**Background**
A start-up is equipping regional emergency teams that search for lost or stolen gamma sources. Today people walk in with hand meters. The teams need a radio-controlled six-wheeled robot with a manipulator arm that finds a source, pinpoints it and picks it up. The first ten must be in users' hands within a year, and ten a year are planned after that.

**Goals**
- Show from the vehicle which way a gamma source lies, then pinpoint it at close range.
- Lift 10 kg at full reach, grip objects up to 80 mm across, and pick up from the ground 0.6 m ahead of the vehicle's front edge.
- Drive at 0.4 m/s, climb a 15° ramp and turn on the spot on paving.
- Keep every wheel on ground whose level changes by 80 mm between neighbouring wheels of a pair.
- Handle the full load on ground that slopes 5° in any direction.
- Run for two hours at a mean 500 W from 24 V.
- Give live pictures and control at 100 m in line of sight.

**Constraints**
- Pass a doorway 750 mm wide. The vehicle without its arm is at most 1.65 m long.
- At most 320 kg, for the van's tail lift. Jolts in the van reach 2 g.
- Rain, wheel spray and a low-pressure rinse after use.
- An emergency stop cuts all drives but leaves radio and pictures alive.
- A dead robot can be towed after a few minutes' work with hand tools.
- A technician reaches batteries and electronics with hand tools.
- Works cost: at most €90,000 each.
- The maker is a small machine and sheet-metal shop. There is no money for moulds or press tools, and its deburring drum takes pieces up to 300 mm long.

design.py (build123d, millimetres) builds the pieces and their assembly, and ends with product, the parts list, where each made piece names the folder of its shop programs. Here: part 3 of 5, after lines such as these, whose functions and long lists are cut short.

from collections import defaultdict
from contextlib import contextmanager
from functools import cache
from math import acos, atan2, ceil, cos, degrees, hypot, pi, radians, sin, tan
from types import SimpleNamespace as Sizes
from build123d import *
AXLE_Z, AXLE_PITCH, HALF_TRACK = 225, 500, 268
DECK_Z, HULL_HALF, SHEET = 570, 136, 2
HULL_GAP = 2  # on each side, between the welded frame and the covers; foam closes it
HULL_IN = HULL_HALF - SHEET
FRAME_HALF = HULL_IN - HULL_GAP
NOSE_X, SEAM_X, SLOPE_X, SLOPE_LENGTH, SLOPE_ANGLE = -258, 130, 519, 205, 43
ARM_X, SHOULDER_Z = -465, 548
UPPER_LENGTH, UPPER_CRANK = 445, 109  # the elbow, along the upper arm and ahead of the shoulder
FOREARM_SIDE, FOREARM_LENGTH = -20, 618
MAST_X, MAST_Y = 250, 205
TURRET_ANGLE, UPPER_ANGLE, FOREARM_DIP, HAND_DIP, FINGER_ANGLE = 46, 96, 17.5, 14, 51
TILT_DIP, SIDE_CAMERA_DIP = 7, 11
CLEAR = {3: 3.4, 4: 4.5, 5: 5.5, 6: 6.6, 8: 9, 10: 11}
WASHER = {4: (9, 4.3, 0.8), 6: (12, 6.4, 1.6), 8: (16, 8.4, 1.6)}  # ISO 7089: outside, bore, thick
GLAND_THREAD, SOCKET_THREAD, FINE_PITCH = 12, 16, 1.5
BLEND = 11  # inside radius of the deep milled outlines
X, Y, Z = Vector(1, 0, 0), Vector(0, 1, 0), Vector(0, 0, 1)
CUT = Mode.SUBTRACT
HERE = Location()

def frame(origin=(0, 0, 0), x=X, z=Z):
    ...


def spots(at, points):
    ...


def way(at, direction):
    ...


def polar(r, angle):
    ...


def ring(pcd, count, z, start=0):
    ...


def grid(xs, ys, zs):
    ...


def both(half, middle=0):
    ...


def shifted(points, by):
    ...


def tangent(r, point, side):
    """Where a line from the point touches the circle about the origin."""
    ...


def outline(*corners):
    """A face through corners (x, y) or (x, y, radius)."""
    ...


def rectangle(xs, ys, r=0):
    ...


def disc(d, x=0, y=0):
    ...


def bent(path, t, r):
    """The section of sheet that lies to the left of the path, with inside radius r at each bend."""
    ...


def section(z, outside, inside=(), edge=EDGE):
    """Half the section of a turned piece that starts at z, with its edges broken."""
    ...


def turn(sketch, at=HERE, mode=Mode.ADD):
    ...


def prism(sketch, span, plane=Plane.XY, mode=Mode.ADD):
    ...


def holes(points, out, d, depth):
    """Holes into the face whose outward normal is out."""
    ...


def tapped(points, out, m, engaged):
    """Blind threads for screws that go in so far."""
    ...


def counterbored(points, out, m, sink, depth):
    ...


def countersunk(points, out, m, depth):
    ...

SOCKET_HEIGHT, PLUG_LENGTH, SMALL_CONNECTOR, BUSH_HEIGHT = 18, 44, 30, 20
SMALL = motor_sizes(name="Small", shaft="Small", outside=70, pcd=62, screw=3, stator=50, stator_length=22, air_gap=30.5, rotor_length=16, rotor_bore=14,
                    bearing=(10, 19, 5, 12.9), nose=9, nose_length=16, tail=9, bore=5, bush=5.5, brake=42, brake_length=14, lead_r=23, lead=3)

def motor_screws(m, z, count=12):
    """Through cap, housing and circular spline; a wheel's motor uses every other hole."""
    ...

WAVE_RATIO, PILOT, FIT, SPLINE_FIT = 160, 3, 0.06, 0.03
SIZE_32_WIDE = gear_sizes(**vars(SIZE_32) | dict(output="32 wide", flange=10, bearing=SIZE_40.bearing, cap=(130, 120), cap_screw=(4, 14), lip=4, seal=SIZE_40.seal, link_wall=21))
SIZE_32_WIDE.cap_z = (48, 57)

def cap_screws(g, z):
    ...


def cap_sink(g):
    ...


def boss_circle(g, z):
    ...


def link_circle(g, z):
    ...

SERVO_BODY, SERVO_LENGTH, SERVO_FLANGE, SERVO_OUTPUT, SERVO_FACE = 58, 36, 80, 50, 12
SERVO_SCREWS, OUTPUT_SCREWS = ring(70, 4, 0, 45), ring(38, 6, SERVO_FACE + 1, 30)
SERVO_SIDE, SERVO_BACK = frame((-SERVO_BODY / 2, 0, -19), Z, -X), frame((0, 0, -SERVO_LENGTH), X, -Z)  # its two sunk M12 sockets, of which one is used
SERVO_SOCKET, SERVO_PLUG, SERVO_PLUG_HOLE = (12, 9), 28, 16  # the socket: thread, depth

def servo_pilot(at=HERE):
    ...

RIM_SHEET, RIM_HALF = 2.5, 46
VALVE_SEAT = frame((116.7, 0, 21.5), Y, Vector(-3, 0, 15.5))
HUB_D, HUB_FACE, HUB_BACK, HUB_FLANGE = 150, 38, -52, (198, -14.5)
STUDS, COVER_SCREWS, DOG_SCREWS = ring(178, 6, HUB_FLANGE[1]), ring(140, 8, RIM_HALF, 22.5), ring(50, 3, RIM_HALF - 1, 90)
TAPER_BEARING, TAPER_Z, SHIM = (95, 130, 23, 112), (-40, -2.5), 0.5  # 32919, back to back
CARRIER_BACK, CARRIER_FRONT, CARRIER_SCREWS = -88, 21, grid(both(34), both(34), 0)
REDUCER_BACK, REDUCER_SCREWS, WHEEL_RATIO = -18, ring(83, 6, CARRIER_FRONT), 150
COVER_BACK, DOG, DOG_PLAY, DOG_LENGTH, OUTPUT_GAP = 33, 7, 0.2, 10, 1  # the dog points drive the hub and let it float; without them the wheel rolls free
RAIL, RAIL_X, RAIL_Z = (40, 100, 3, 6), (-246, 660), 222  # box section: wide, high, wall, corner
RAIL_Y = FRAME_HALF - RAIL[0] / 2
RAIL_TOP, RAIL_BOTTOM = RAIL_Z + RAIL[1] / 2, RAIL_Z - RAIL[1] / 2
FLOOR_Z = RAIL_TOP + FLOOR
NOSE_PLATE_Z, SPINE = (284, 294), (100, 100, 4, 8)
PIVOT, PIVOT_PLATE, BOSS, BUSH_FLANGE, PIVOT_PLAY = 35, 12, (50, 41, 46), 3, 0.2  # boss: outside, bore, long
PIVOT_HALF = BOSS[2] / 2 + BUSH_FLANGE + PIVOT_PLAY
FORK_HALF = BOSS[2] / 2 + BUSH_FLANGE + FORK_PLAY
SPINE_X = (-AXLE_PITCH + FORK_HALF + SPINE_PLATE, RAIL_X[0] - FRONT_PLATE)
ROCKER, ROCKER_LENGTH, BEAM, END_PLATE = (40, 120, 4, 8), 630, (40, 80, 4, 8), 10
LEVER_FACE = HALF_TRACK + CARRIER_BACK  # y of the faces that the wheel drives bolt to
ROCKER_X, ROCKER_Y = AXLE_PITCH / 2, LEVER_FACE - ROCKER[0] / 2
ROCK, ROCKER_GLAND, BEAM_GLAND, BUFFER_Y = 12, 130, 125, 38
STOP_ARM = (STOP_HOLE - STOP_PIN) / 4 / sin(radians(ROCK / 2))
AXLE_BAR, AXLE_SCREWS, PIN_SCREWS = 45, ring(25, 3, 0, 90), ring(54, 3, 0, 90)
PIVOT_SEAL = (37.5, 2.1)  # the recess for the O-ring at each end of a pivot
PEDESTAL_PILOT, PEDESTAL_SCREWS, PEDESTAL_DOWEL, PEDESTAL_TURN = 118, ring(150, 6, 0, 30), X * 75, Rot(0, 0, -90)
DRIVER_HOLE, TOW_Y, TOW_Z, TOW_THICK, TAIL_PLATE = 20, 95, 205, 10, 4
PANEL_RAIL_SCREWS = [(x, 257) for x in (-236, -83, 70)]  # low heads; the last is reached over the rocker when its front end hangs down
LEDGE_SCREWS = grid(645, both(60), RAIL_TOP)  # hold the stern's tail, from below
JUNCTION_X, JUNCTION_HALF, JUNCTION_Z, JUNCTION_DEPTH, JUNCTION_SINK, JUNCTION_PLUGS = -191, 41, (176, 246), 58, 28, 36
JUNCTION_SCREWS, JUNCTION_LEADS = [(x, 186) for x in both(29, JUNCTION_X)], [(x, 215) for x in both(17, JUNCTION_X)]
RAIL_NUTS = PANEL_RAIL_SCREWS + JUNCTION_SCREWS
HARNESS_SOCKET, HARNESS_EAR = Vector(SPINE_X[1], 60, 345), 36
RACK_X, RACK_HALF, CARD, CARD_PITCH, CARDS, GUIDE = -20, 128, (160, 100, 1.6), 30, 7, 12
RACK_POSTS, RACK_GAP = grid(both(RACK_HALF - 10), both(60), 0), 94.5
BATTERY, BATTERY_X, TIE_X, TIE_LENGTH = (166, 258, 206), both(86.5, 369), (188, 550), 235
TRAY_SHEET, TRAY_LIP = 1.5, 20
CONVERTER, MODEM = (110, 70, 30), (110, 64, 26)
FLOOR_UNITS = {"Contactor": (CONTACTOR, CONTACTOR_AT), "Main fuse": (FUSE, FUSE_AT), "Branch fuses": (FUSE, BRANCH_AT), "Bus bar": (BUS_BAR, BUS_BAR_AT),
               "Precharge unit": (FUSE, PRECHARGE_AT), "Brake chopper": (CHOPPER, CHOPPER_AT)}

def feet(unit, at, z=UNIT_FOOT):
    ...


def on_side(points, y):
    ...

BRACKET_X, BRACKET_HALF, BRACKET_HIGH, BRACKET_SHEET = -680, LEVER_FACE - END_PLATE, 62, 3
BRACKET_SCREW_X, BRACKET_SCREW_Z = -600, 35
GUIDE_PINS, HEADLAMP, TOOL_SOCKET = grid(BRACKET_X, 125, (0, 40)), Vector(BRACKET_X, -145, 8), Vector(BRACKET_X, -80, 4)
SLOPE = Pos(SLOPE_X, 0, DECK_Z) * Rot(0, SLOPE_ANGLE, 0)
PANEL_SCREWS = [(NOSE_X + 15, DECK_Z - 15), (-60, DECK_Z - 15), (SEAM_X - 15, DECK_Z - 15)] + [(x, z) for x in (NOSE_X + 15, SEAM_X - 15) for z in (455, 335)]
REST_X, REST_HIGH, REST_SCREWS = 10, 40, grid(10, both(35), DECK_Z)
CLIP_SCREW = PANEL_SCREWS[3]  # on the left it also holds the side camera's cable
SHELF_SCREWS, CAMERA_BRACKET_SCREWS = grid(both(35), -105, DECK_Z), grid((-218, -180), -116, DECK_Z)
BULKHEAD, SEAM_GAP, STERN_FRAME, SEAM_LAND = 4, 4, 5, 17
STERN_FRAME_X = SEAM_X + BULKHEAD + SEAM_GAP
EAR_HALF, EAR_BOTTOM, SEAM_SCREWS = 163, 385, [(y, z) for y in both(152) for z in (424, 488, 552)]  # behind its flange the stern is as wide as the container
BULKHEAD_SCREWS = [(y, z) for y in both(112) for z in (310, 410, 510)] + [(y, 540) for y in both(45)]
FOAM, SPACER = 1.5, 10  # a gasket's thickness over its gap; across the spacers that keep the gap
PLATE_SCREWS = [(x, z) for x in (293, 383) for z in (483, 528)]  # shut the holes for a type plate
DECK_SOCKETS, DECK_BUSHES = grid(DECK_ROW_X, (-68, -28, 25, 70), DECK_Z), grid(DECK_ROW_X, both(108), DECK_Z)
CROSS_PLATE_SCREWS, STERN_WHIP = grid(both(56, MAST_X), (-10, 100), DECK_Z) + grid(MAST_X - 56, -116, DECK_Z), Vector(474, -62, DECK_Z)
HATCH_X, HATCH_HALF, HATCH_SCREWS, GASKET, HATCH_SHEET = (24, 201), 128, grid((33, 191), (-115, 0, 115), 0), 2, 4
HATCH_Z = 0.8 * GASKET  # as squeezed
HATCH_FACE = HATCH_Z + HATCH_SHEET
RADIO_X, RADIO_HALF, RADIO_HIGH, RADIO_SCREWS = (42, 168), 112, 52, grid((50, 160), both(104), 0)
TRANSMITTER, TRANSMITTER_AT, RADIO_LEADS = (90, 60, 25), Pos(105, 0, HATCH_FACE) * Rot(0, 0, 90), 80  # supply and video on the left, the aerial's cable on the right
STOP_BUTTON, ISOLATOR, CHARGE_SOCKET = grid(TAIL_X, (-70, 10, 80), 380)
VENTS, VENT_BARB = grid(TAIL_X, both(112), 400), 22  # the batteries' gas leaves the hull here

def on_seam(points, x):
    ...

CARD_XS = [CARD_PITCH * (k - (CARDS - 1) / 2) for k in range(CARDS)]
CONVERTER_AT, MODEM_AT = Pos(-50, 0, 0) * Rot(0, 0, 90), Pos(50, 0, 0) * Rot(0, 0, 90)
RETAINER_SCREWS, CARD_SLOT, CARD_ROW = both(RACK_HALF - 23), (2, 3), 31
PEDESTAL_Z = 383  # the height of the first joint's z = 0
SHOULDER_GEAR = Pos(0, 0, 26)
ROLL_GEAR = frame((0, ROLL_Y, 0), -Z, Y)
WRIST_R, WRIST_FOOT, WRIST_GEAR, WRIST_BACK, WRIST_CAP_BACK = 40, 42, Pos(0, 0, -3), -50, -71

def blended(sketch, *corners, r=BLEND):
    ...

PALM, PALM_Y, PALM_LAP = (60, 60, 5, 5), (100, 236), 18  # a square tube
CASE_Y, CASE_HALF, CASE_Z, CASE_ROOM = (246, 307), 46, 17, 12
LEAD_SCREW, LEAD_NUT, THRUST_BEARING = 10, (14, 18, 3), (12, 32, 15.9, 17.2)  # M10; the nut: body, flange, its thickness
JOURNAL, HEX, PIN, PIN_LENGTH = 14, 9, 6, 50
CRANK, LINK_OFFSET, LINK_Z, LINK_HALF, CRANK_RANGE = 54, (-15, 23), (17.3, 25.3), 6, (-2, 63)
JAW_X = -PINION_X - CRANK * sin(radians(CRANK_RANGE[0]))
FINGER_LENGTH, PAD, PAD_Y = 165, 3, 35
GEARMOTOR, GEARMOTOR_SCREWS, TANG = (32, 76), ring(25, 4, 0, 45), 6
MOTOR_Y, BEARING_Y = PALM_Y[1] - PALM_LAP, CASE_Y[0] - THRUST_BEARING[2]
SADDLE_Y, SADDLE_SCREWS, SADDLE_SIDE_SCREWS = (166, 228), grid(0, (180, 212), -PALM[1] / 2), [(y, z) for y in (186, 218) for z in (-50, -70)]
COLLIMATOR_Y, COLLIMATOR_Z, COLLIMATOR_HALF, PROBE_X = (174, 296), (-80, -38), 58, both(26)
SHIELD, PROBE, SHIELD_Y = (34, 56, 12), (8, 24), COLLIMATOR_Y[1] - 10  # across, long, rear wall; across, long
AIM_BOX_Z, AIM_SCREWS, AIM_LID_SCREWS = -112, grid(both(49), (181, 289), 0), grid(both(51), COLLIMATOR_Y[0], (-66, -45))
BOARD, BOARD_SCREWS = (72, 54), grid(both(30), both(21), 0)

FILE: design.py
def make_finger():
    """The right finger, about its crank pin; turned over it is the left one."""
    back, root, tip, face = -4, PAD_Y - 2, FINGER_LENGTH, JAW_X + PAD
    with BuildPart() as part:
        prism(outline((7, -7, 6), (7, 12, 6), (back, 24, 8), (back, 116), (-13, tip), (JAW_X + 1, tip), (JAW_X + 1, 14, 3), (-6, -7, 6)), both(25))
        prism(outline((-9, -CASE_Z), (root, -CASE_Z), (root, -25), (114, -25), (tip, -17), (tip, 17), (114, 25), (root, 25), (root, CASE_Z), (-9, CASE_Z)), both(30), Plane.YZ, Mode.INTERSECT)
        prism(rectangle((root + 5, 110), both(20), 4.5), (JAW_X + 8, 0), Plane.YZ, CUT)
        prism(outline((117, -19.5, 4.5), (tip - 10, -13.5, 4.5), (tip - 10, 13.5, 4.5), (117, 19.5, 4.5)), (JAW_X + 8, 0), Plane.YZ, CUT)
        prism(rectangle((JAW_X, face), (root, tip)), both(25), mode=CUT)
        holes([(0, 0, CASE_Z), (*LINK_OFFSET, CASE_Z)], Z, PIN + 0.03, 2 * CASE_Z)
    return part.part


def make_jaw_pad():
    """The finger's ribbed lining: x along the finger."""
    tip = FINGER_LENGTH
    with BuildPart() as part:
        prism(outline((PAD_Y, -25, 2), (114, -25), (tip, -17, 2), (tip, 17, 2), (114, 25), (PAD_Y, 25, 2)), (0, PAD))
        for y in range(PAD_Y + 9, tip - 5, 14):
            prism(rectangle(both(2.5, y), both(min(21, 13 + (tip - y) / 7)), 2), (0, PAD), mode=CUT)
    return part.part


def make_gearmotor():
    with BuildPart() as part:
        turn(section(-GEARMOTOR[1], [(GEARMOTOR[0] - 2, -36), (GEARMOTOR[0], 0)], [(0, -10), (14.2, 0)]))
        holes(GEARMOTOR_SCREWS, Z, 3, 8)
    return part.part


def make_gearmotor_shaft():
    end = BEARING_Y - 4 - MOTOR_Y
    with BuildPart() as part:
        prism(disc(14), (-9.9, end))
        prism(rectangle(both(TANG / 2 + 0.03), both(8)), (1.5, end), mode=CUT)
    return part.part


def make_thrust_outer():
    """With its balls and seals, which lie behind the rings' faces."""
    _, outside, width, split = THRUST_BEARING
    with BuildPart() as part:
        turn(section(0, [(outside, width)], [(outside - 5, 0.8), (split + 0.4, width - 0.8), (outside - 5, width)], 0.3))
    return part.part


def make_detector_saddle():
    top, foot, half = -PALM[1] / 2, COLLIMATOR_Z[0] + 3, COLLIMATOR_HALF + 3
    with BuildPart() as part:
        prism(bent([(half, foot), (half, top), (-half, top), (-half, foot)], 3, 3), (-SADDLE_Y[1], -SADDLE_Y[0]), Plane.XZ)
        holes(SADDLE_SCREWS, Z, CLEAR[4], 3)
        for side in (1, -1):
            holes([(side * half, y, z) for y, z in SADDLE_SIDE_SCREWS], X * side, CLEAR[4] + 0.5, 3)
            holes(grid(side * half, (196, 208), -50), X * side, 7, 3)
    return part.part


def make_collimator():
    middle = sum(COLLIMATOR_Z) / 2
    with BuildPart() as part:
        prism(rectangle(both(COLLIMATOR_HALF), COLLIMATOR_Z, 3), (-COLLIMATOR_Y[1], -COLLIMATOR_Y[0]), Plane.XZ)
        holes(grid(PROBE_X, COLLIMATOR_Y[0], middle), -Y, SHIELD[0], SHIELD_Y - COLLIMATOR_Y[0])
        holes(grid(PROBE_X, COLLIMATOR_Y[1], middle), Y, 26, 4)  # the windows stay closed
        holes(grid(PROBE_X, COLLIMATOR_Y[0] + 16, COLLIMATOR_Z[0]), -Z, 8, 8)
        tapped(shifted(AIM_SCREWS, Z * COLLIMATOR_Z[0]), -Z, 3, 6)
        tapped(AIM_LID_SCREWS, -Y, 3, 5)
        for side in (1, -1):
            tapped([(side * COLLIMATOR_HALF, y, z) for y, z in SADDLE_SIDE_SCREWS], X * side, 4, 7)
    return part.part


def make_collimator_lid():
    with BuildPart() as part:
        prism(rectangle(both(COLLIMATOR_HALF), COLLIMATOR_Z, 3), (0, 4))
        holes([(p.X, p.Z, 0) for p in AIM_LID_SCREWS], -Z, CLEAR[3], 4)
    return part.part


def make_probe_shield():
    """A cup of tungsten alloy, open ahead: its 12.8 mm wall passes an eighth of Cs-137's rays."""
    d, length, rear = SHIELD
    with BuildPart() as part:
        turn(section(0, [(d - 0.1, length)], [(4, rear), (PROBE[0] + 0.2, length)]))
    return part.part


def board_posts(centre, high):
    posts = shifted(BOARD_SCREWS, centre)
    with Locations(*posts):
        Cylinder(4, high, align=(Align.CENTER, Align.CENTER, Align.MIN))
    tapped(shifted(posts, Z * high), Z, 3, 4.4)


AIM_BOARD = Vector(0, sum(COLLIMATOR_Y) / 2 + 8, AIM_BOX_Z + 9)
AIM_SOCKET = Vector(0, COLLIMATOR_Y[0], AIM_BOX_Z + 17)


def make_aiming_box():
    with BuildPart() as part:
        prism(rectangle(both(55), COLLIMATOR_Y, 5), (AIM_BOX_Z, COLLIMATOR_Z[0]))
        prism(rectangle(both(50), (COLLIMATOR_Y[0] + 6, COLLIMATOR_Y[1] - 6), 18), (AIM_BOX_Z + 3, COLLIMATOR_Z[0]), mode=CUT)
        board_posts(AIM_BOARD - Z * 6, 6)
        counterbored(shifted(AIM_SCREWS, Z * AIM_BOX_Z), -Z, 3, 8, COLLIMATOR_Z[0] - AIM_BOX_Z)
        holes([AIM_SOCKET], -Y, GLAND_THREAD, 6)
    return part.part


def make_detector_board():
    with BuildPart() as part:
        prism(rectangle(both(BOARD[0] / 2), both(BOARD[1] / 2)), (0, CARD[2]))
        holes(BOARD_SCREWS, -Z, 3.2, CARD[2])
    return part.part


# ---------------------------------------------------------------- cameras and lamps: z looks out, y points away from the clamp's foot
OPTIC_D, OPTIC_HEIGHT, CLAMP_WIDTH, CLAMP_SCREWS, CRADLE_SCREWS = 40, 28, 20, both(28), both(13)
CAMERA_Z, CAMERA_PLUG = (-68, 48), 46
OPTICS_STEP, OPTICS_THICK, OPTICS_ROWS = (-69, -16), 8, both(15)
OPTICS_SCREWS = grid(0, OPTICS_ROWS, 0)


def make_camera_shell():
    with BuildPart() as part:
        turn(section(CAMERA_Z[0], [(OPTIC_D, CAMERA_Z[1] - 4), (OPTIC_D, OPTIC_D - 5, CAMERA_Z[1])], [(36, CAMERA_Z[1] - 8), (28, CAMERA_Z[1])]))
    return part.part


def make_camera_cap():
    with BuildPart() as part:
        turn(section(CAMERA_Z[0] - 4, [(OPTIC_D, CAMERA_Z[0]), (35.94, CAMERA_Z[0] + 8)], [(GLAND_THREAD, CAMERA_Z[0] + 8)]))
    return part.part


def make_camera_plug():
    with BuildPart() as part:
        turn(section(-12, [(GLAND_THREAD, 0), (18, 12), (14, CAMERA_PLUG)]))
    return part.part


def make_lamp():
    with BuildPart() as part:
        turn(section(-62, [(12, -46), (38, -36), (34, -14), (OPTIC_D, 26), (36, 30), (42, 33), (37, 36), (43, 58)], [(0, 52), (30, 37, 58)]))
    return part.part


def make_clamp_cradle():
    with BuildPart() as part:
        prism(rectangle(both(33), (-OPTIC_HEIGHT, -0.5), 1) - disc(OPTIC_D), both(CLAMP_WIDTH / 2))
        tapped(grid(CLAMP_SCREWS, -0.5, 0), Y, 4, 9)
        counterbored(grid(CRADLE_SCREWS, 0, 0), Y, 4, OPTIC_HEIGHT - 6, OPTIC_HEIGHT)
    return part.part


def make_clamp_strap():
    with BuildPart() as part:
        with BuildSketch(Plane.XY.offset(-CLAMP_WIDTH / 2)) as side:
            add(rectangle(both(33), (0.5, 6.5)))
            add(disc(OPTIC_D + 7) & rectangle(both(33), (0.5, 33)))
            blended(side, (-22.5, 6.5), (22.5, 6.5), r=2.2)
            Circle(OPTIC_D / 2, mode=CUT)
        extrude(amount=CLAMP_WIDTH)
        holes(grid(CLAMP_SCREWS, 6.5, 0), Y, CLEAR[4], 6)
    return part.part


def make_optics_bracket():
    """Two seats, the left one lower: x to the right, y forward, z up."""
    (x, z), t = OPTICS_STEP, OPTICS_THICK
    with BuildPart() as part:
        prism(outline((34, 0), (34, t), (-35.5, t), (-35.5, z + t), (x - 34, z + t), (x - 34, z), (-31, z), (-31, 0)), both(25), Plane.XZ)
        holes(grid(CLAMP_SCREWS, OPTICS_ROWS[0], t) + grid(CRADLE_SCREWS, OPTICS_ROWS[1], t) + grid([x + u for u in CRADLE_SCREWS], OPTICS_ROWS[1], z + t), Z, 4, t)
        counterbored(shifted(OPTICS_SCREWS, Z * t), Z, 4, 4.5, t)
    return part.part


SIDE_CAMERA = Vector(-168, -HULL_HALF - 6, 530)
SIDE_CLAMP = Pos(SIDE_CAMERA) * Rot(0, -SIDE_CAMERA_DIP, 0) * frame((0, -OPTIC_HEIGHT, 0), -Z, -X)
BRACKET_SLOT = ((-171, 496), 59, 100, 26)  # an arc: centre, radius, start and sweep

def make_camera_bracket():
    with BuildPart() as part:
        prism(outline((-238, DECK_Z + 5), (-238, 545), (-222, 486, 6), (-150, 486, 6), (-150, DECK_Z + 5)), (HULL_HALF, HULL_HALF + 6), Plane.XZ)
        prism(rectangle((-238, -150), (-HULL_HALF - 6, -105)), (DECK_Z, DECK_Z + 5))
        with BuildSketch(Plane.XZ.offset(HULL_HALF)):
            with BuildLine(mode=Mode.PRIVATE):
                arc = CenterArc(*BRACKET_SLOT)
            SlotArc(arc, 5)
        extrude(amount=6, mode=CUT)
        holes(CAMERA_BRACKET_SCREWS, -Z, CLEAR[5], 5)
        holes(spots(SIDE_CLAMP, grid(CRADLE_SCREWS, -OPTIC_HEIGHT, 0)), -Y, 4, 6)
    return part.part


# ---------------------------------------------------------------- mast and search detector: x to the right, y forward, z up
CROSS_PLATE_Y, CROSS_PLATE_HALF, CROSS_THICK = (-HULL_HALF, 268), 66, 8
CROSS_Z = DECK_Z + CROSS_THICK
DISC_D, DISC_HIGH, DISC_SCREWS, PAN_Z = 210, 28, grid(both(48), both(48), 0), 30
DRAIN, DRAIN_Y = 8, -33  # rain leaves the disc's recess through its floor, and then through the cross plate
MAST_BOX, PAN_HIGH, TILT_HIGH, LID = (48, 50), 84, 92, 3
BOX_FEET = grid(both(16), both(16), 0)
TILT_SERVO, PAN_SERVO = frame((-MAST_BOX[0], -8, 42), -Y, -X), frame((0, 0, 0), Y, -Z)
TILT_LID_SCREWS = [Vector(MAST_BOX[0], y, z) for y in both(45) for z in (6, 46, TILT_HIGH - 6)]
PAN_LID_SCREWS = [Vector(x, MAST_BOX[1], z) for x in both(44) for z in (22, 42, 62)] + [Vector(x, MAST_BOX[1], z) for x in range(-36, 37, 18) for z in (4, PAN_HIGH - 4)]
PAN_PLUG = Vector(0, -MAST_BOX[1], -SERVO_SIDE.position.Z)
ARM_Z, TILT_TOP, TILT_AHEAD = (SERVO_FACE, SERVO_FACE + 10), 78, 36
GROUND_PLANE, POST_LENGTH, MAST_WHIP = 130, 54, Vector(-10, -27, 0)
SWING_AT = Pos(256, -78, CROSS_Z) * Rot(0, 0, 90)
TURN_BOX, TURN_TOP, TURN_SCREWS = (41, 47.5, 43), 119, grid(both(20), (86, 108), ARM_Z[0])
TURN_SERVO = frame((0, TURN_TOP, ARM_Z[1] + TURN_BOX[1]), X, Y)
BASE_HALF, BASE_Z, BASE_LID_SCREWS = 57.5, (SERVO_FACE, 56), grid(both(50), both(50), 0)
BASE_SOCKET, BASE_SCREW = Vector(BASE_HALF, 0, 40), Vector(-32, -BASE_HALF, 35)  # the screw shuts the port for the leak test
TUBE_D, TUBE_LENGTH, COLLAR = 75, 196, 12
SCREEN, COUNTERS, SCREEN_SCREWS = (64, 120), ring(46, 4, 0, 45), grid(both(12), 0, 0)
COUNTER, COUNTER_Z, COUNTER_SLEEVE, RETURN_HOLE = (11, 108), 6, 14, 10  # each tube lies in an insulating sleeve, and its upper lead comes down the middle
COLLAR_SCREWS = [frame(Vector(*polar(TUBE_D / 2 + 4.5, a), 5 + COLLAR / 2), Z, Vector(*polar(1, a))) for a in range(45, 405, 90)]


def make_cross_plate():
    with BuildPart() as part:
        prism(rectangle(both(CROSS_PLATE_HALF, MAST_X), CROSS_PLATE_Y, 5), (0, CROSS_THICK))
        holes(shifted(CROSS_PLATE_SCREWS, -Z * DECK_Z), -Z, CLEAR[6], CROSS_THICK)
        holes([(MAST_X, MAST_Y, 0)], -Z, DRAIN, CROSS_THICK)
        countersunk(shifted(DISC_SCREWS, Vector(MAST_X, MAST_Y, 0)), -Z, 6, CROSS_THICK)
        countersunk(shifted(spots(SWING_AT, BOX_FEET), -Z * CROSS_Z), -Z, 5, CROSS_THICK)
    return part.part


def make_mast_disc():
    face = PAN_Z - SERVO_FACE
    with BuildPart() as part:
        turn(section(0, [(160, 8), (DISC_D, DISC_HIGH)], [(116, face - 11), (10, face - 1), (SERVO_OUTPUT + FIT, face), (SERVO_FLANGE + 4, DISC_HIGH)], 0.3))
        holes(shifted(spots(PAN_SERVO, OUTPUT_SCREWS), Z * PAN_Z), Z, CLEAR[4], 11)
        holes([(0, DRAIN_Y, face)], Z, DRAIN, 11)
        tapped(DISC_SCREWS, -Z, 6, 12)
    return part.part


def make_pan_box():
    half, front = MAST_BOX[0], MAST_BOX[1] - LID
    with BuildPart() as part:
        prism(rectangle(both(half), (-MAST_BOX[1], front)), (0, PAN_HIGH))
        prism(rectangle(both(half - 8), (10, PAN_HIGH - 8), BLEND), (-front, MAST_BOX[1] - 8), Plane.XZ, CUT)
        holes([(0, 0, 0)], -Z, SERVO_BODY + 0.2, 16)
        tapped(SERVO_SCREWS, -Z, 4, 6)
        holes(shifted(BOX_FEET, Z * PAN_HIGH), Z, CLEAR[5], 8)
        tapped(shifted(PAN_LID_SCREWS, -Y * LID), Y, 3, 5)
        holes([PAN_PLUG], -Y, SERVO_PLUG_HOLE, 8)
    return part.part


def make_pan_lid():
    with BuildPart() as part:
        prism(rectangle(both(MAST_BOX[0]), (0, PAN_HIGH), 1), (0, LID))
        countersunk([(p.X, p.Z, LID) for p in PAN_LID_SCREWS], Z, 3, LID)
    return part.part


def make_tilt_box():
    """Serves the camera's tilt and the detector's swing."""
    half, side = MAST_BOX[1], MAST_BOX[0] - LID
    with BuildPart() as part:
        prism(outline((-half, 0), (half, 0), (half, TILT_HIGH, 4), (-half, TILT_HIGH, 4)), (-MAST_BOX[0], side), Plane.YZ)
        prism(rectangle(both(half - 9), (10, TILT_HIGH - 7), BLEND), (10 - MAST_BOX[0], side), Plane.YZ, CUT)
        holes([TILT_SERVO.position], -X, SERVO_BODY + 0.2, 10)
        holes(spots(TILT_SERVO, SERVO_SCREWS), -X, 4, 10)
        holes(BOX_FEET, -Z, 5, 10)
        tapped(shifted(TILT_LID_SCREWS, -X * LID), X, 3, 5)
    return part.part


def make_tilt_lid():
    half = MAST_BOX[1]
    with BuildPart() as part:
        prism(outline((-half, 0, 1), (half, 0, 1), (half, TILT_HIGH, 4), (-half, TILT_HIGH, 4)), (0, LID))
        countersunk([(p.Y, p.Z, LID) for p in TILT_LID_SCREWS], Z, 3, LID)
        holes([(TILT_SERVO.position.Y, TILT_SERVO.position.Z, 0)], -Z, GLAND_THREAD + 0.5, LID)
    return part.part


def make_tilt_arm():
    """In its actuator's frame: x points back, y up."""
    front, back = (-TILT_AHEAD - 28, TILT_TOP), (-TILT_AHEAD + 36, TILT_TOP)
    with BuildPart() as part:
        with BuildSketch(Plane.XY.offset(ARM_Z[0])):
            Circle(33)
            add(outline((0, 0), tangent(33, back, -1), back, front, tangent(33, front, 1)))
        extrude(amount=ARM_Z[1] - ARM_Z[0])
        servo_pilot()
        countersunk(shifted(OUTPUT_SCREWS, Z * 9), Z, 4, 10)
        tapped([(-TILT_AHEAD - p.Y, TILT_TOP, sum(ARM_Z) / 2) for p in OPTICS_SCREWS], Y, 4, 8.5)
    return part.part


def make_whip_post():
    with BuildPart() as part:
        prism(disc(8) - disc(5), (0, POST_LENGTH))
    return part.part


def make_ground_plane():
    with BuildPart() as part:
        prism(disc(GROUND_PLANE, -20, 10), (0, 4))
        holes(grid(CLAMP_SCREWS, 0, 0), -Z, CLEAR[4], 4)
        holes([MAST_WHIP], -Z, SOCKET_THREAD + 0.5, 4)
    return part.part


def make_detector_arm():
    with BuildPart() as part:
        prism(outline((-38, -38, 38), (38, -38, 38), (38, TURN_TOP), (-38, TURN_TOP)), ARM_Z)
        servo_pilot()
        countersunk(shifted(OUTPUT_SCREWS, Z * 9), Z, 4, 10)
        countersunk(TURN_SCREWS, -Z, 5, 10)
    return part.part


def make_turn_box():
    """In the frame of the detector's upright actuator: x points back, y to the arm plate."""
    x, y, high = TURN_BOX
    with BuildPart() as part:
        prism(rectangle(both(x), both(y), 2), (-high, 0))
        holes([(0, 0, 0)], Z, SERVO_BODY + 0.2, high - 4)
        tapped(SERVO_SCREWS, Z, 4, 6)
        tapped(shifted(spots(TURN_SERVO.inverse(), TURN_SCREWS), -Y * 10), Y, 5, 10)
        holes([(x, 0, SERVO_SIDE.position.Z)], X, SERVO_PLUG_HOLE, 14)
    return part.part


def make_detector_base():
    with BuildPart() as part:
        prism(rectangle(both(BASE_HALF), both(BASE_HALF), 2), BASE_Z)
        prism(rectangle(both(BASE_HALF - 6), both(BASE_HALF - 6), 16), (BASE_Z[0] + 8, BASE_Z[1]), mode=CUT)
        board_posts(Z * (BASE_Z[0] + 8), 8)
        servo_pilot()
        holes(OUTPUT_SCREWS, -Z, CLEAR[4], 7)
        tapped(shifted(BASE_LID_SCREWS, Z * BASE_Z[1]), Z, 4, 7)
        holes([BASE_SOCKET], X, GLAND_THREAD, 6)
        holes([BASE_SCREW], -Y, 4, 6)
    return part.part


def make_detector_lid():
    with BuildPart() as part:
        prism(rectangle(both(BASE_HALF), both(BASE_HALF), 2), (0, 5))
        turn(section(0, [(TUBE_D + 9, 5 + COLLAR)], [(0, 5), (TUBE_D + 0.3, 5 + COLLAR)]))
        countersunk(shifted(BASE_LID_SCREWS, Z * 5), Z, 4, 5)
        holes(COUNTERS, -Z, 8, 5)
        holes([(0, 0, 0)], -Z, RETURN_HOLE, 5)
        holes(SCREEN_SCREWS, -Z, CLEAR[5], 5)
        for at in COLLAR_SCREWS:
            holes([at.position], way(at, Z), CLEAR[3], 5)
    return part.part


def make_detector_screen():
    """Shades each counter tube from three sides: toward the opposite tube its steel passes about a quarter of Cs-137's rays."""
    with BuildPart() as part:
        turn(section(0, [(SCREEN[0], SCREEN[1])]))
        holes(COUNTERS, -Z, COUNTER_SLEEVE, SCREEN[1])
        holes([(0, 0, 0)], -Z, RETURN_HOLE, SCREEN[1])
        tapped(SCREEN_SCREWS, -Z, 5, 7)
    return part.part


def make_detector_tube():
    with BuildPart() as part:
        prism(disc(TUBE_D) - disc(TUBE_D - 4), (0, TUBE_LENGTH))
        for at in COLLAR_SCREWS:
            holes([at.position - Z * 5], way(at, Z), 3, 7)
    return part.part


def make_detector_cap():
    with BuildPart() as part:
        turn(section(-8, [(TUBE_D - 4.3, 0), (TUBE_D, 2), (TUBE_D - 18, 6)], [(TUBE_D - 12, 0), (0, 6)]))
    return part.part


# ---------------------------------------------------------------- putting it together
PLACES, BODIES, JOINS, ORDER = defaultdict(list), defaultdict(list), [], [[]]
JOINTS, COUPLES, DRIVES, STOPS, LOOPS, CABLES = [], [], [], [], [], []
STANDARD, DOWELS = {}, {}
# Joint screws are class 12.9, on hardened washers where they bear on aluminium links. The others are stainless A2-70. Those in the drives go in with thread locker.
SCREW_KINDS = {"Joint": "ISO4762", "Cap": "ISO4762", "Button": "ISO7380", "Sunk": "ISO10642"}


def place(piece, body, at):
    PLACES[piece].append(at)
    BODIES[body].append(name := f"{piece}-{len(PLACES[piece])}")
    return name


def approach(direction, travel, off=None):
    """off: how far the copy stands off its gasket until the last move."""
    return {"from": direction, "travel": travel} if off is None else {"path": [off, direction * travel]}


def put(copies, direction, travel=250, off=None):
    ORDER[-1].append({"put": copies} | (approach(direction, travel, off) if ORDER[-1] else {}))


def join(kind, copy, *others):
    JOINS.extend([copy, other, kind] for other in others)


def mount(piece, body, at, side=Z, travel=250, off=None, **joins):
    """One copy, which comes from that side of its own frame."""
    name = place(piece, body, at)
    put([name], way(at, side), travel, off)
    for kind, others in joins.items():
        join(kind, name, *([others] if isinstance(others, str) else others))
    return name


def mount_all(piece, body, at, points, out, travel, **joins):
    names = [place(piece, body, at * Plane(p, z_dir=out).location) for p in points]
    put(names, way(at, out), travel)
    for kind, other in joins.items():
        join(kind, other, *names)
    return names


def mount_unit(at, side, *parts, travel=250):
    """The parts (piece, body, place) of one bought unit, in one step."""
    names = [place(*part) for part in parts]
    put(names, way(at, side), travel)
    return names


def screws(kind, m, length, body, at, points, out):
    STANDARD[piece := f"{kind} screw M{m}x{length}"] = f"{SCREW_KINDS[kind]} M{m}x{length}"
    return mount_all(piece, body, at, points, out, length + 10)


def dowels(d, length, body, at, buried_ends, out, into):
    DOWELS[piece := f"Dowel {d}x{length}"] = d, length
    return mount_all(piece, body, at, buried_ends, out, length + 10, press=into)


@contextmanager
def aside(name, at, side, travel=250, off=None):
    """Builds a group on the bench, and then puts it in from that side."""
    ORDER.append([])
    yield
    steps = ORDER.pop()
    first = not ORDER[-1]
    ORDER[-1] += [{"group": name, "steps": steps}, {"put": ["@" + name]} | ({} if first else approach(way(at, side), travel, off))]


def hinge(name, on, moves, at, axis=Z, **more):
    JOINTS.append({"name": name, "type": "hinge", "on": on, "moves": moves, "at": at.position, "axis": way(at, axis), **more})


def drive(joint, by, rated, peak, speed, brake=True):
    DRIVES.append({"joint": joint, "by": by, "rated": rated, "peak": peak, "speed": speed, "brake": brake})


def ball_bearing(number, outer_body, inner_body, at, side):
    return mount_unit(at, side, (f"Bearing {number} outer", outer_body, at), (f"Bearing {number} inner", inner_body, at))


def connector(body, at, point, out, lock=0, pair=("Socket", "Plug"), toward=None):
    """A socket, its lock nut if it sits in sheet of that thickness, and its plug; an angle plug's cable leaves toward that side."""
    mount_all(pair[0], body, at, [point], out, 20)
    if lock:
        mount_all("Nut M16", body, at, [point - out * lock], -out, 20)
    mount(pair[1], body, at * Plane(point + out * SOCKET_HEIGHT, x_dir=toward, z_dir=out).location, travel=20)


def fit_motor(name, m, body, at, wheel=False):
    """A motor cartridge; its rotor is a body of its own."""
    size, spinning = m.name, f"{name} rotor"
    number = {"Small": 6800, "Large": 6902}[m.shaft]
    housing = mount("Wheel motor housing" if wheel else f"{size} motor housing", body, at)
    front = ball_bearing(number, body, spinning, at * Pos(0, 0, -m.wall), -Z)
    shaft = mount(f"{m.shaft} motor shaft", spinning, at, -Z, press=front[1])
    if not wheel:
        mount(f"{m.shaft} rod bush", spinning, at, -Z, 20, press=shaft)
    coil, magnets = mount_unit(at, -Z, (f"{size} stator", body, at), (f"{size} rotor", spinning, at))
    join("glue", coil, housing)
    join("glue", magnets, shaft)
    back = ball_bearing(number, body, spinning, at * Pos(0, 0, m.cap_front - m.bearing[2]), -Z)
    join("glue", front[0], housing)
    join("press", back[1], shaft)
    cap = mount(f"{size} motor cap", body, at, -Z, glue=back[0])
    mount_all(f"{m.shaft} grommet", body, at, [m.lead_hole], -Z, 15, press=cap)
    mount_unit(at, -Z, (f"{size} brake", body, at), (f"{size} brake disc", spinning, at))
    code = mount_unit(at, -Z, (f"{size} encoder", body, at), (f"{size} code ring", spinning, at))[1]
    join("glue", code, shaft)
    screws("Button", 3, 30, body, at, m.brake_screws, -Z)
    mount("Motor connector", body, at * Pos(0, m.cable_r - 0.5, m.cap_back), -Z, 40, glue=cap)
    return shaft, [coil, magnets]


def fit_wave_joint(name, g, body, output_body, at, output, rating, sense=-1):
    """Bearing, strain wave gear, motor and seal, in the housing that has just been put."""
    m, spinning, lift = g.motor, f"{name} rotor", Pos(0, 0, g.bearing_z[0])
    boss_face, boss_grip = g.length - g.boss_length, g.boss_screw[1]
    with aside(f"{name} output", at, Z):
        flange = mount(f"Output flange {g.output}", output_body, output)
        dowels(g.boss_dowel, boss_grip, output_body, output, boss_circle(g, boss_face + boss_grip)[1], -Z, flange)
        dowels(g.inner_screw[0], g.dowel_length, output_body, output, link_circle(g, g.length + 1)[1], Z, flange)
        inner = mount_unit(at, Z, (f"Roller ring {g.output} outer", body, at * lift), (f"Roller ring {g.output} inner", output_body, output * lift))[1]
        join("press", inner, flange)
        rod = mount(f"Sensor rod {g.name}", output_body, output, -Z, glue=flange)
        mount("Sensor magnet", output_body, output * Pos(0, 0, m.magnet_back), -Z, glue=rod)
    cap = mount("Pedestal cap" if g is SIZE_32_WIDE else f"Bearing cap {g.output}", body, at)
    screws("Joint", *g.cap_screw, body, at, cap_screws(g, g.cap_z[1] - cap_sink(g)), Z)
    cup = mount(f"Flexspline {g.name}", output_body, output, -Z)
    screws("Joint", *g.boss_screw, output_body, output, boss_circle(g, boss_face)[0], -Z)
    mount(f"Circular spline {g.name}", body, at, -Z)
    with aside(f"{name} motor", at, -Z):
        shaft, motor = fit_motor(name, m, body, at)
        wave = mount(f"Wave generator {g.name}", spinning, at, glue=shaft)
    screws("Joint", m.screw, g.screw_length, body, at, motor_screws(m, m.cap_back), -Z)
    mount(f"Joint seal {g.output}", body, at * Pos(0, 0, g.bearing_z[1] + g.lip + 0.3), press=cap)
    hinge(spinning, body, spinning, at)
    COUPLES.append({"follows": spinning, "drive": name, "ratio": sense * WAVE_RATIO, "between": [wave, cup], "unit": True})
    drive(name, motor, *rating)


def link_screws(g, body, output):
    m, points = g.inner_screw[0], link_circle(g, g.seat)[0]
    mount_all(f"Washer M{m}", body, output, points, Z, 200)
    screws("Joint", *g.inner_screw, body, output, shifted(points, Z * WASHER[m][2]), Z)


def fit_servo(name, body, output_body, at, output, speed, socket, length=10):
    case, shaft = mount_unit(at, Z, ("Servo case", body, at), ("Servo output", output_body, output))
    screws("Cap", 4, length, body, at, shifted(SERVO_SCREWS, Z * 4), Z)
    mount("Servo plug", body, at * socket, travel=30)
    drive(name, [case, shaft], 20, 40, speed)


def fit_wheel_drive(name, body, at, turned):
    """at: the wheel's frame on its lever; turned: the same frame as the wheel stands."""
    with aside(f"{name} drive", at, Z):
        carrier = mount("Wheel carrier", body, at)
        mount("Wear sleeve", body, at, press=carrier)
        # The inner cup and the seal go into the bare hub, which lies on the press's table. A tube through the hub's open front then presses the inner cone onto the carrier.
        with aside(f"{name} hub", at, Z):
            hub = mount("Wheel hub", name, turned)
            first = mount_unit(at, -Z, *[(f"Taper bearing {part}", on, at * Pos(0, 0, TAPER_Z[0])) for part, on in (("cup", name), ("cone", body))])
            mount("Hub seal", name, at * Pos(0, 0, HUB_BACK + 11) * Rot(180, 0, 0), press=hub)
            screws("Cap", 8, 25, name, turned, STUDS, -Z)
        second = mount_unit(at, Z, *[(f"Taper bearing {part}", on, at * Pos(0, 0, TAPER_Z[1])) for part, on in (("cup", name), ("cone", body))])
        join("press", hub, first[0], second[0])
        join("press", carrier, first[1], second[1])
        mount("Bearing shim", body, at * Pos(0, 0, CARRIER_FRONT - SHIM))
        with aside(f"{name} gear motor", at, Z):
            motor_at = at * Pos(0, 0, REDUCER_BACK)
            shaft, motor = fit_motor(name, SMALL, body, motor_at, wheel=True)
            _, output, sun = mount_unit(at, Z, ("Reducer case", body, at), ("Reducer output", name, turned), ("Reducer sun", f"{name} rotor", at))
            screws("Cap", 3, 50, body, motor_at, motor_screws(SMALL, SMALL.cap_back, 6), -Z)
        screws("Cap", 5, 16, body, at, shifted(REDUCER_SCREWS, Z * 6), Z)
        with aside(f"{name} cover", at, Z):
            mount("Hub cover", name, turned)
            mount("O-ring 127", name, at * Pos(0, 0, COVER_BACK + 2.5), -Z)
        screws("Cap", 4, 12, name, turned, shifted(COVER_SCREWS, -Z * 4), Z)
        mount_all("Dog screw", name, turned, DOG_SCREWS, Z, 35)
        mount("Carrier diaphragm", body, at * Pos(0, 0, CARRIER_BACK), -Z, 30)
    axle = Pos(at.position)
    hinge(name, body, name, axle, -Y)
    hinge(f"{name} rotor", body, f"{name} rotor", axle, -Y)
    COUPLES.append({"follows": f"{name} rotor", "drive": name, "ratio": WHEEL_RATIO, "between": [sun, output], "unit": True})
    drive(name, motor, 60, 120, 120)


def fit_wheel(name, turned, right):
    """The tyre is levered over the rim's flange, with its bead in the well."""
    with aside(name, turned, Z):
        inner = mount("Inner rim half", name, turned * Rot(180, 0, 0))
        rim = mount("Rim half", name, turned, weld=inner)
        mount("Valve", name, turned * VALVE_SEAT, travel=20, snap=rim)  # the inner tube's stem, which the air holds in its hole
        tyre = mount("Tyre", name, turned * Rot(180 * right, 0, 0), -Z if right else Z)
    mount_all("Dome nut", name, turned, shifted(STUDS, Z * (RIM_SHEET - HUB_FLANGE[1])), Z, 60)
    return [name, tyre]


def fit_pivot(body, at, tube):
    boss = mount("Pivot boss", body, at, weld=tube)
    for side in (0, 180):
        end = at * Rot(side, 0, 0) * Pos(0, 0, BOSS[2] / 2)
        mount("Pivot bush", body, end, press=boss)
        mount("O-ring 35", body, end * Pos(0, 0, BUSH_FLANGE - PIVOT_SEAL[1] / 2), travel=20)


def fit_optic(name, body, at, ahead=0, screw_length=12):
    """A camera, or without a name a lamp, in its clamp."""
    cradle = mount("Clamp cradle", body, at, Y, 60)
    screws("Cap", 4, screw_length, body, at, grid(CRADLE_SCREWS, 6 - OPTIC_HEIGHT, 0), Y)
    held = at * Pos(0, 0, ahead)
    if name:
        with aside(name, at, Y, 60):
            tube = mount("Camera shell", body, held)
            mount("Camera window", body, held, -Z, glue=tube)
            mount("Camera module", body, held, -Z, glue=tube)
            mount("Camera cap", body, held, -Z, glue=tube)
            mount_all("Camera plug", body, held, [Z * (CAMERA_Z[0] - 4)], -Z, 20)
    else:
        tube = mount("Lamp", body, held, Y, 60)
    mount("Clamp strap", body, at, Y, 60, clamp=tube)
    join("clamp", cradle, tube)
    screws("Cap", 4, 16, body, at, grid(CLAMP_SCREWS, 6.5, 0), Y)
    return held


def optic_seat(at, lower):
    x, z = OPTICS_STEP if lower else (0, 0)
    return at * frame((x, OPTICS_ROWS[1], z + OPTICS_THICK + OPTIC_HEIGHT), -X, Y)


def fit_board(body, at):
    mount("Detector board", body, at)
    screws("Cap", 3, 6, body, at, shifted(BOARD_SCREWS, Z * CARD[2]), Z)


def sideways(x, y, z=AXLE_Z):
    """x along the robot, y up, z outward on that side."""
    return frame((x, y, z), X if y < 0 else -X, -Y if y < 0 else Y)


def across(x, z=0):
    return frame((x, 0, z), Y, X)


C, ANGLED = "chassis", ("Socket", "Angle plug")
SIDES = {"left": -1, "right": 1}
WHEELS = {f"{axle} {side} wheel": (sideways(x, s * HALF_TRACK), spin) for side, s in SIDES.items() for axle, x, spin in (("front", -AXLE_PITCH, 0), ("middle", 0, 235), ("rear", AXLE_PITCH, 175))}
TURRET = Pos(ARM_X, 0, SHOULDER_Z) * Rot(0, 0, TURRET_ANGLE) * frame(x=Z, z=-Y)
UPPER = TURRET * Rot(0, 0, -UPPER_ANGLE)
ELBOW = UPPER * Pos(-UPPER_CRANK, UPPER_LENGTH, 0)
FORE = ELBOW * Rot(0, 0, UPPER_ANGLE + FOREARM_DIP) * Pos(0, 0, FOREARM_SIDE)
ROLL, WRIST = FORE * ROLL_GEAR, FORE * Pos(0, FOREARM_LENGTH, 0)
HAND = WRIST * Rot(0, 0, HAND_DIP)
GRIP, WRIST_MOTOR = HAND * frame(x=-Z, z=X), HAND * WRIST_GEAR * Rot(0, 0, 90)
PEDESTAL = Pos(ARM_X, 0, PEDESTAL_Z) * PEDESTAL_TURN
SHOULDER = TURRET * SHOULDER_GEAR * Rot(0, 0, 180)
MAST = Pos(MAST_X, MAST_Y, CROSS_Z) * Rot(0, 0, 90)
PAN = MAST * Pos(0, 0, PAN_Z)
TILT_BOX = PAN * Pos(0, 0, PAN_HIGH)
TILT = TILT_BOX * TILT_SERVO * Rot(0, 0, TILT_DIP)
HEAD = TILT * frame((-TILT_AHEAD, TILT_TOP, sum(ARM_Z) / 2), -Z, Y)
SWING = SWING_AT * TILT_SERVO
TURN = SWING * TURN_SERVO
RACK, RACK_TOP = Pos(RACK_X, 0, FLOOR_Z), Pos(RACK_X, 0, FLOOR_Z + 2 * GUIDE + RACK_GAP)
CLIP = sideways(CLIP_SCREW[0], -HULL_HALF, CLIP_SCREW[1])
CARD_PLACES = [across(RACK_X + x - CARD[2] / 2, FLOOR_Z + GUIDE - CARD_SLOT[1] + CARD[1] / 2) for x in CARD_XS]
OPTICS = {}


def fit_frame():
    rails = [mount("Left rail", C, Pos(0, -RAIL_Y, RAIL_Z))]
    axle = mount("Rear axle", C, sideways(ROCKER_X, 0), Z, 400, weld=rails)
    rails.append(mount("Right rail", C, Pos(0, RAIL_Y, RAIL_Z), Y, weld=axle))
    front = mount("Front plate", C, across(SPINE_X[1]), -Z, weld=rails)
    tail = mount("Tail plate", C, across(RAIL_X[1]), weld=rails)
    for plate, x, out in ((front, SPINE_X[1], -X), (tail, RAIL_X[1] + TAIL_PLATE, X)):
        for y in both(TOW_Y):
            mount("Tow eye", C, frame((x, y, TOW_Z), out, Y), X, 60, weld=plate)
    floor = mount("Floor", C, Pos(0, 0, RAIL_TOP), weld=rails)
    mount("Sump", C, HERE, -Z, weld=[*rails, front, floor])
    for x in BATTERY_X:
        mount("Battery tray", C, Pos(x, 0, FLOOR_Z), weld=floor)
    for rail, s in zip(rails, SIDES.values()):
        mount("Stop pin", C, sideways(ROCKER_X + STOP_ARM, s * (FRAME_HALF - RAIL[0])), weld=rail)
    mount("Bulkhead", C, across(SEAM_X), Y, weld=[*rails, floor])
    spine = mount("Spine", C, Pos(0, 0, NOSE_PLATE_Z[0] - SPINE[1] / 2), -X, weld=front)
    back = mount("Spine plate", C, across(-AXLE_PITCH + FORK_HALF, AXLE_Z), -Z, weld=spine)
    nose = mount("Nose plate", C, Pos(ARM_X, 0, NOSE_PLATE_Z[0]), weld=[spine, back, front])
    mount("Pivot plate", C, across(-AXLE_PITCH - FORK_HALF - PIVOT_PLATE, AXLE_Z), -Z, weld=nose)
    for rail, s in zip(rails, SIDES.values()):
        mount_all("Rivet nut", C, HERE, on_side(RAIL_NUTS, s * FRAME_HALF), Y * s, 20, crimp=rail)
        mount_all("Rail grommet", C, HERE, on_side(JUNCTION_LEADS, s * FRAME_HALF), Y * s, 50, press=rail)
    dowels(8, 20, C, PEDESTAL, [PEDESTAL_DOWEL + Z * (NOSE_PLATE_Z[0] - PEDESTAL_Z)], Z, nose)
    connector(C, HERE, HARNESS_SOCKET, -X, pair=("Harness socket", "Harness plug"), toward=-Y)


def fit_electrics():
    mount("Card guide", C, RACK)
    mount_all("Rack post", C, RACK, shifted(RACK_POSTS, Z * GUIDE), Z, 100)
    mount("Card guide", C, RACK_TOP * Rot(180, 0, 0), -Z)
    screws("Cap", 5, 120, C, RACK_TOP, shifted(RACK_POSTS, -Z * 4), Z)
    for k, at in enumerate(CARD_PLACES):
        mount("Drive board" if k < CARDS - 1 else "Control board", C, at, X)
    for s in SIDES.values():
        at = sideways(RACK_X, s * (CARD[0] / 2 + 0.3), FLOOR_Z)
        mount("Card retainer", C, at)
        screws("Cap", 4, 12, C, at, grid(RETAINER_SCREWS, GUIDE / 2, SHEET), Z)
    for piece, unit, at in (("Converter", CONVERTER, CONVERTER_AT), ("Radio modem", MODEM, MODEM_AT)):
        mount(piece, C, RACK_TOP * at)
        screws("Cap", 4, 12, C, RACK_TOP, feet(unit, at), Z)
    for piece, (unit, at) in FLOOR_UNITS.items():
        mount(piece, C, at)
        screws("Cap", 4, 8, C, HERE, feet(unit, at), Z)
    for x, turned in zip(BATTERY_X, (0, 180)):  # turned about, so that unlike poles lie side by side
        mount("Battery", C, Pos(x, 0, FLOOR_Z + TRAY_SHEET) * Rot(0, 0, turned))
    top = FLOOR_Z + TRAY_SHEET + BATTERY[2]
    mount_all("Tie rod", C, HERE, grid(TIE_X, 0, RAIL_TOP + TIE_LENGTH - 10), Z, 250)
    mount_all("Nut M8", C, HERE, grid(TIE_X, 0, RAIL_TOP), -Z, 40)
    mount("Battery clamp", C, Pos(0, 0, top))
    mount_all("Nut M8", C, HERE, grid(TIE_X, 0, top + 3), Z, 40)


def fit_hull():
    """Side panels and stern, which come off for cards and batteries, close on foam. The container, and all lids without a gasket or O-ring, are bedded in sealant; it is not drawn"""
    beside = lambda s, inside, thick: frame((0, s * inside + thick * (s > 0), 0), X, -Y)
    with aside("container", HERE, Z, 400, -X * 2):
        shell = mount("Container", C, HERE)
        for s in SIDES.values():
            mount_all("Clinch nut M5", C, HERE, on_side(PANEL_SCREWS, s * (FRAME_HALF - SHEET)), -Y * s, 20, press=shell)
        mount_all("Clinch nut M5", C, HERE, shifted(REST_SCREWS + SHELF_SCREWS + CAMERA_BRACKET_SCREWS, -Z * SHEET), -Z, 20, press=shell)
        mount_all("Clinch nut M5", C, HERE, on_seam(BULKHEAD_SCREWS, SEAM_X - SHEET), -X, 20, press=shell)
        mount("Nose panel", C, across(NOSE_X - 1), -Z, 20, glue=shell)
    screws("Button", 5, 10, C, HERE, on_seam(BULKHEAD_SCREWS, SEAM_X + BULKHEAD), X)
    for side, s in SIDES.items():
        box, rail = sideways(JUNCTION_X, s * FRAME_HALF, 0), f"{side.title()} rail-1"
        mount("Panel gasket", C, beside(s, FRAME_HALF, FOAM * HULL_GAP), -Z * s, 60, glue=[shell, rail])
        for points, seat in ((PANEL_SCREWS, shell), (PANEL_RAIL_SCREWS, rail)):
            mount_all("Panel spacer", C, HERE, on_side(points, s * FRAME_HALF), Y * s, 20, glue=seat)
        mount("Junction box", C, box)
        screws("Cap", 5, 40, C, HERE, on_side(JUNCTION_SCREWS, s * (FRAME_HALF + JUNCTION_DEPTH - JUNCTION_SINK)), Y * s)
        for x, _ in JUNCTION_LEADS:
            connector(C, box, Vector(x - JUNCTION_X, JUNCTION_Z[1], JUNCTION_PLUGS), Y, pair=("Drive socket", "Drive plug"))
        mount("Side panel", C, beside(s, HULL_IN, SHEET), Y, 420, Y * s * 1.5)
        screws("Button", 5, 10, C, HERE, on_side([p for p in PANEL_SCREWS if s > 0 or p != CLIP_SCREW], s * HULL_HALF), Y * s)
        mount_all("Low screw", C, HERE, on_side(PANEL_RAIL_SCREWS, s * HULL_HALF), Y * s, 30)
    mount("P-clip", C, CLIP, travel=20)
    screws("Button", 5, 12, C, CLIP, [Z * 2], Z)
    mount("Skirt wiper", C, Pos(0, 0, RAIL_TOP), X, 560, glue="Floor-1")
    mount("Seam gasket", C, across(SEAM_X + BULKHEAD), Y, 320, X * 5, glue="Bulkhead-1")
    mount_all("Seam spacer", C, HERE, on_seam(SEAM_SCREWS, SEAM_X + BULKHEAD), X, 20, glue="Bulkhead-1")
    with aside("stern", HERE, Z, 400, X * 3):
        deck = mount("Stern deck", C, HERE)
        sides = [mount("Stern side", C, beside(s, HULL_IN, SHEET), -Z * s, weld=deck) for s in SIDES.values()]
        mount("Stern frame", C, across(STERN_FRAME_X), -Z, weld=[deck, *sides])
        mount("Stern ledge", C, Pos(0, 0, FLOOR_Z), -Z, 60, weld=[deck, *sides])
        for s in SIDES.values():
            mount_all("Plate screw", C, HERE, on_side(PLATE_SCREWS, s * HULL_HALF), Y * s, 20)
        mount_all("Clinch nut M5", C, SLOPE, shifted(HATCH_SCREWS, -Z * SHEET), -Z, 20, press=deck)
        mount_all("Clinch nut M6", C, HERE, shifted(CROSS_PLATE_SCREWS, -Z * SHEET), -Z, 20, press=deck)
        for k, point in enumerate(DECK_SOCKETS):
            connector(C, HERE, point, Z, SHEET, ("Mast socket", "Mast plug") if k == 2 else ("Socket", "Plug"))
        for piece, points, out, lock in (("Deck bush", DECK_BUSHES, Z, 16), ("Stern whip", [STERN_WHIP], Z, 16), ("Stop button", [STOP_BUTTON], X, 22), ("Isolator", [ISOLATOR], X, 22),
                                         ("Socket", [CHARGE_SOCKET], X, 16), ("Battery vent", VENTS, X, 12)):
            mount_all(piece, C, HERE, points, out, 60)
            mount_all(f"Nut M{lock}", C, HERE, shifted(points, -out * SHEET), -out, 50)
    screws("Button", 5, 14, C, HERE, on_seam(SEAM_SCREWS, SEAM_X), -X)
    mount_all("Washer M6", C, HERE, LEDGE_SCREWS, -Z, 20)
    screws("Cap", 6, 16, C, HERE, shifted(LEDGE_SCREWS, -Z * WASHER[6][2]), -Z)
    mount("Hatch gasket", C, SLOPE)
    with aside("hatch", SLOPE, Z):
        mount("Hatch", C, SLOPE * Pos(0, 0, HATCH_Z))
        mount("Video transmitter", C, SLOPE * TRANSMITTER_AT)
        screws("Cap", 4, 8, C, SLOPE, feet(TRANSMITTER, TRANSMITTER_AT), Z)
        mount("Radio box", C, SLOPE * Pos(0, 0, HATCH_FACE))
        screws("Cap", 4, 12, C, SLOPE, shifted(RADIO_SCREWS, Z * HATCH_Z), -Z)
    screws("Cap", 5, 10, C, SLOPE, shifted(HATCH_SCREWS, Z * HATCH_FACE), Z)
    mount("Arm rest", C, Pos(REST_X, 0, DECK_Z))
    screws("Cap", 5, 20, C, HERE, shifted(REST_SCREWS, Z * 14), Z)
    mount("Shelf", C, Pos(0, 0, DECK_Z))
    screws("Sunk", 5, 12, C, HERE, shifted(SHELF_SCREWS, Z * 8), Z)
    mount("Camera bracket", C, HERE)
    screws("Button", 5, 10, C, HERE, shifted(CAMERA_BRACKET_SCREWS, Z * 5), Z)
    OPTICS["side camera"] = fit_optic("side camera", C, SIDE_CLAMP, 10, 10)

def fit_running_gear():
    drive_of = lambda name, body: fit_wheel_drive(name, body, WHEELS[name][0], WHEELS[name][0] * Rot(0, 0, WHEELS[name][1]))
    bolts = lambda name, body, wall: screws("Cap", 10, 25 if wall > 5 else 20, body, WHEELS[name][0], shifted(CARRIER_SCREWS, Z * (CARRIER_BACK - wall)), -Z)
    for (side, s), stop in zip(SIDES.items(), ("Stop pin-1", "Stop pin-2")):
        body, at = f"{side} rocker", sideways(ROCKER_X, s * ROCKER_Y)
        with aside(body, at, Z):
            tube = mount("Rocker", body, at)
            for end in (1, -1):
                mount("Rocker cap", body, at * frame(X * end * ROCKER_LENGTH / 2, Y, X * end), weld=tube)
            cups = mount_all("Stop cup", body, at, grid(both(STOP_ARM), 0, -ROCKER[0] / 2), -Z, 30, weld=tube)
            fit_pivot(body, at, tube)
            mount_all("Gland", body, at, grid(both(ROCKER_GLAND), ROCKER[1] / 2, 0), Y, 20)
            for axle in ("middle", "rear"):
                drive_of(f"{axle} {side} wheel", body)
                bolts(f"{axle} {side} wheel", body, ROCKER[2])
            mount_all("Rocker plug", body, at, [p + Vector(x, 0, -ROCKER[0] / 2) for x in both(AXLE_PITCH / 2) for p in CARRIER_SCREWS], -Z, 20, press=tube)
        mount("Grease nipple", C, at * Pos(0, 0, PIVOT_HALF), travel=20)
        mount("Axle washer", C, at * Pos(0, 0, PIVOT_HALF))
        screws("Sunk", 5, 16, C, at, shifted(AXLE_SCREWS, Z * (PIVOT_HALF + 5)), Z)
        hinge(body, C, body, at, range=[-ROCK, ROCK], holds_by="load")  # passive: the ground sets it
        STOPS.extend({"joint": body, "at": a, "between": [cups[s < 0], stop]} for a in (-ROCK, ROCK))

    body, at = "front beam", Pos(-AXLE_PITCH, 0, AXLE_Z)
    mount_all("Beam buffer", C, HERE, grid(-AXLE_PITCH, both(BUFFER_Y), NOSE_PLATE_Z[0]), -Z, 30)
    with aside(body, at, -Z):
        tube = mount("Front beam", body, at)
        for s in SIDES.values():
            mount("Beam end", body, at * frame(Y * (s * LEVER_FACE + END_PLATE * (s < 0)), X, -Y), -Z * s, weld=tube)
        fit_pivot(body, across(-AXLE_PITCH, AXLE_Z), tube)
        for side in SIDES:
            drive_of(f"front {side} wheel", body)
            bolts(f"front {side} wheel", body, END_PLATE)
        mount_all("Gland", body, at, grid(0, both(BEAM_GLAND), BEAM[1] / 2), Z, 20)
    pin = frame((-AXLE_PITCH - FORK_HALF - PIVOT_PLATE, 0, AXLE_Z), -Y, -X)
    mount("Pivot pin", C, pin)
    screws("Cap", 6, 16, C, pin, shifted(PIN_SCREWS, Z * 6), Z)
    mount("Grease nipple", C, pin * Pos(0, 0, 6), travel=20)
    hinge(body, C, body, at, X, range=[-ROCK, ROCK], holds_by="load")
    STOPS.extend({"joint": body, "at": a, "between": [tube, "Nose plate-1"]} for a in (-ROCK, ROCK))

    at = Pos(0, 0, AXLE_Z)
    with aside("front bracket", at, -X):
        bracket = mount("Front bracket", body, at)
        mount("Bracket cheek", body, at * frame((BRACKET_X, 150, 0), X, -Y), -X, weld=bracket)
        mount_all("Guide pin", body, at, GUIDE_PINS, -X, 50)
        screws("Cap", 8, 16, body, at, shifted(GUIDE_PINS, X * BRACKET_SHEET), X)
        for piece, point in (("Headlamp", HEADLAMP), ("Tool socket", TOOL_SOCKET)):
            mount_all(piece, body, at, [point], -X, 30)
            mount_all("Nut M16", body, at, [point + X * BRACKET_SHEET], X, 30)
    for s in SIDES.values():
        screws("Cap", 8, 12, body, at, grid(BRACKET_SCREW_X, s * (BRACKET_HALF - BRACKET_SHEET), both(BRACKET_SCREW_Z)), -Y * s)
    return [fit_wheel(name, at * Rot(0, 0, spin), "right" in name) for name, (at, spin) in WHEELS.items()]


def fit_cover(piece, body, at, ring_piece, points, m, length):
    with aside(piece.lower(), at, Z):
        mount(piece, body, at)
        mount(ring_piece, body, at * Pos(0, 0, -2.5), -Z)
    screws("Cap", m, length, body, at, [(p.X, p.Y, 7 - m) for p in points], Z)
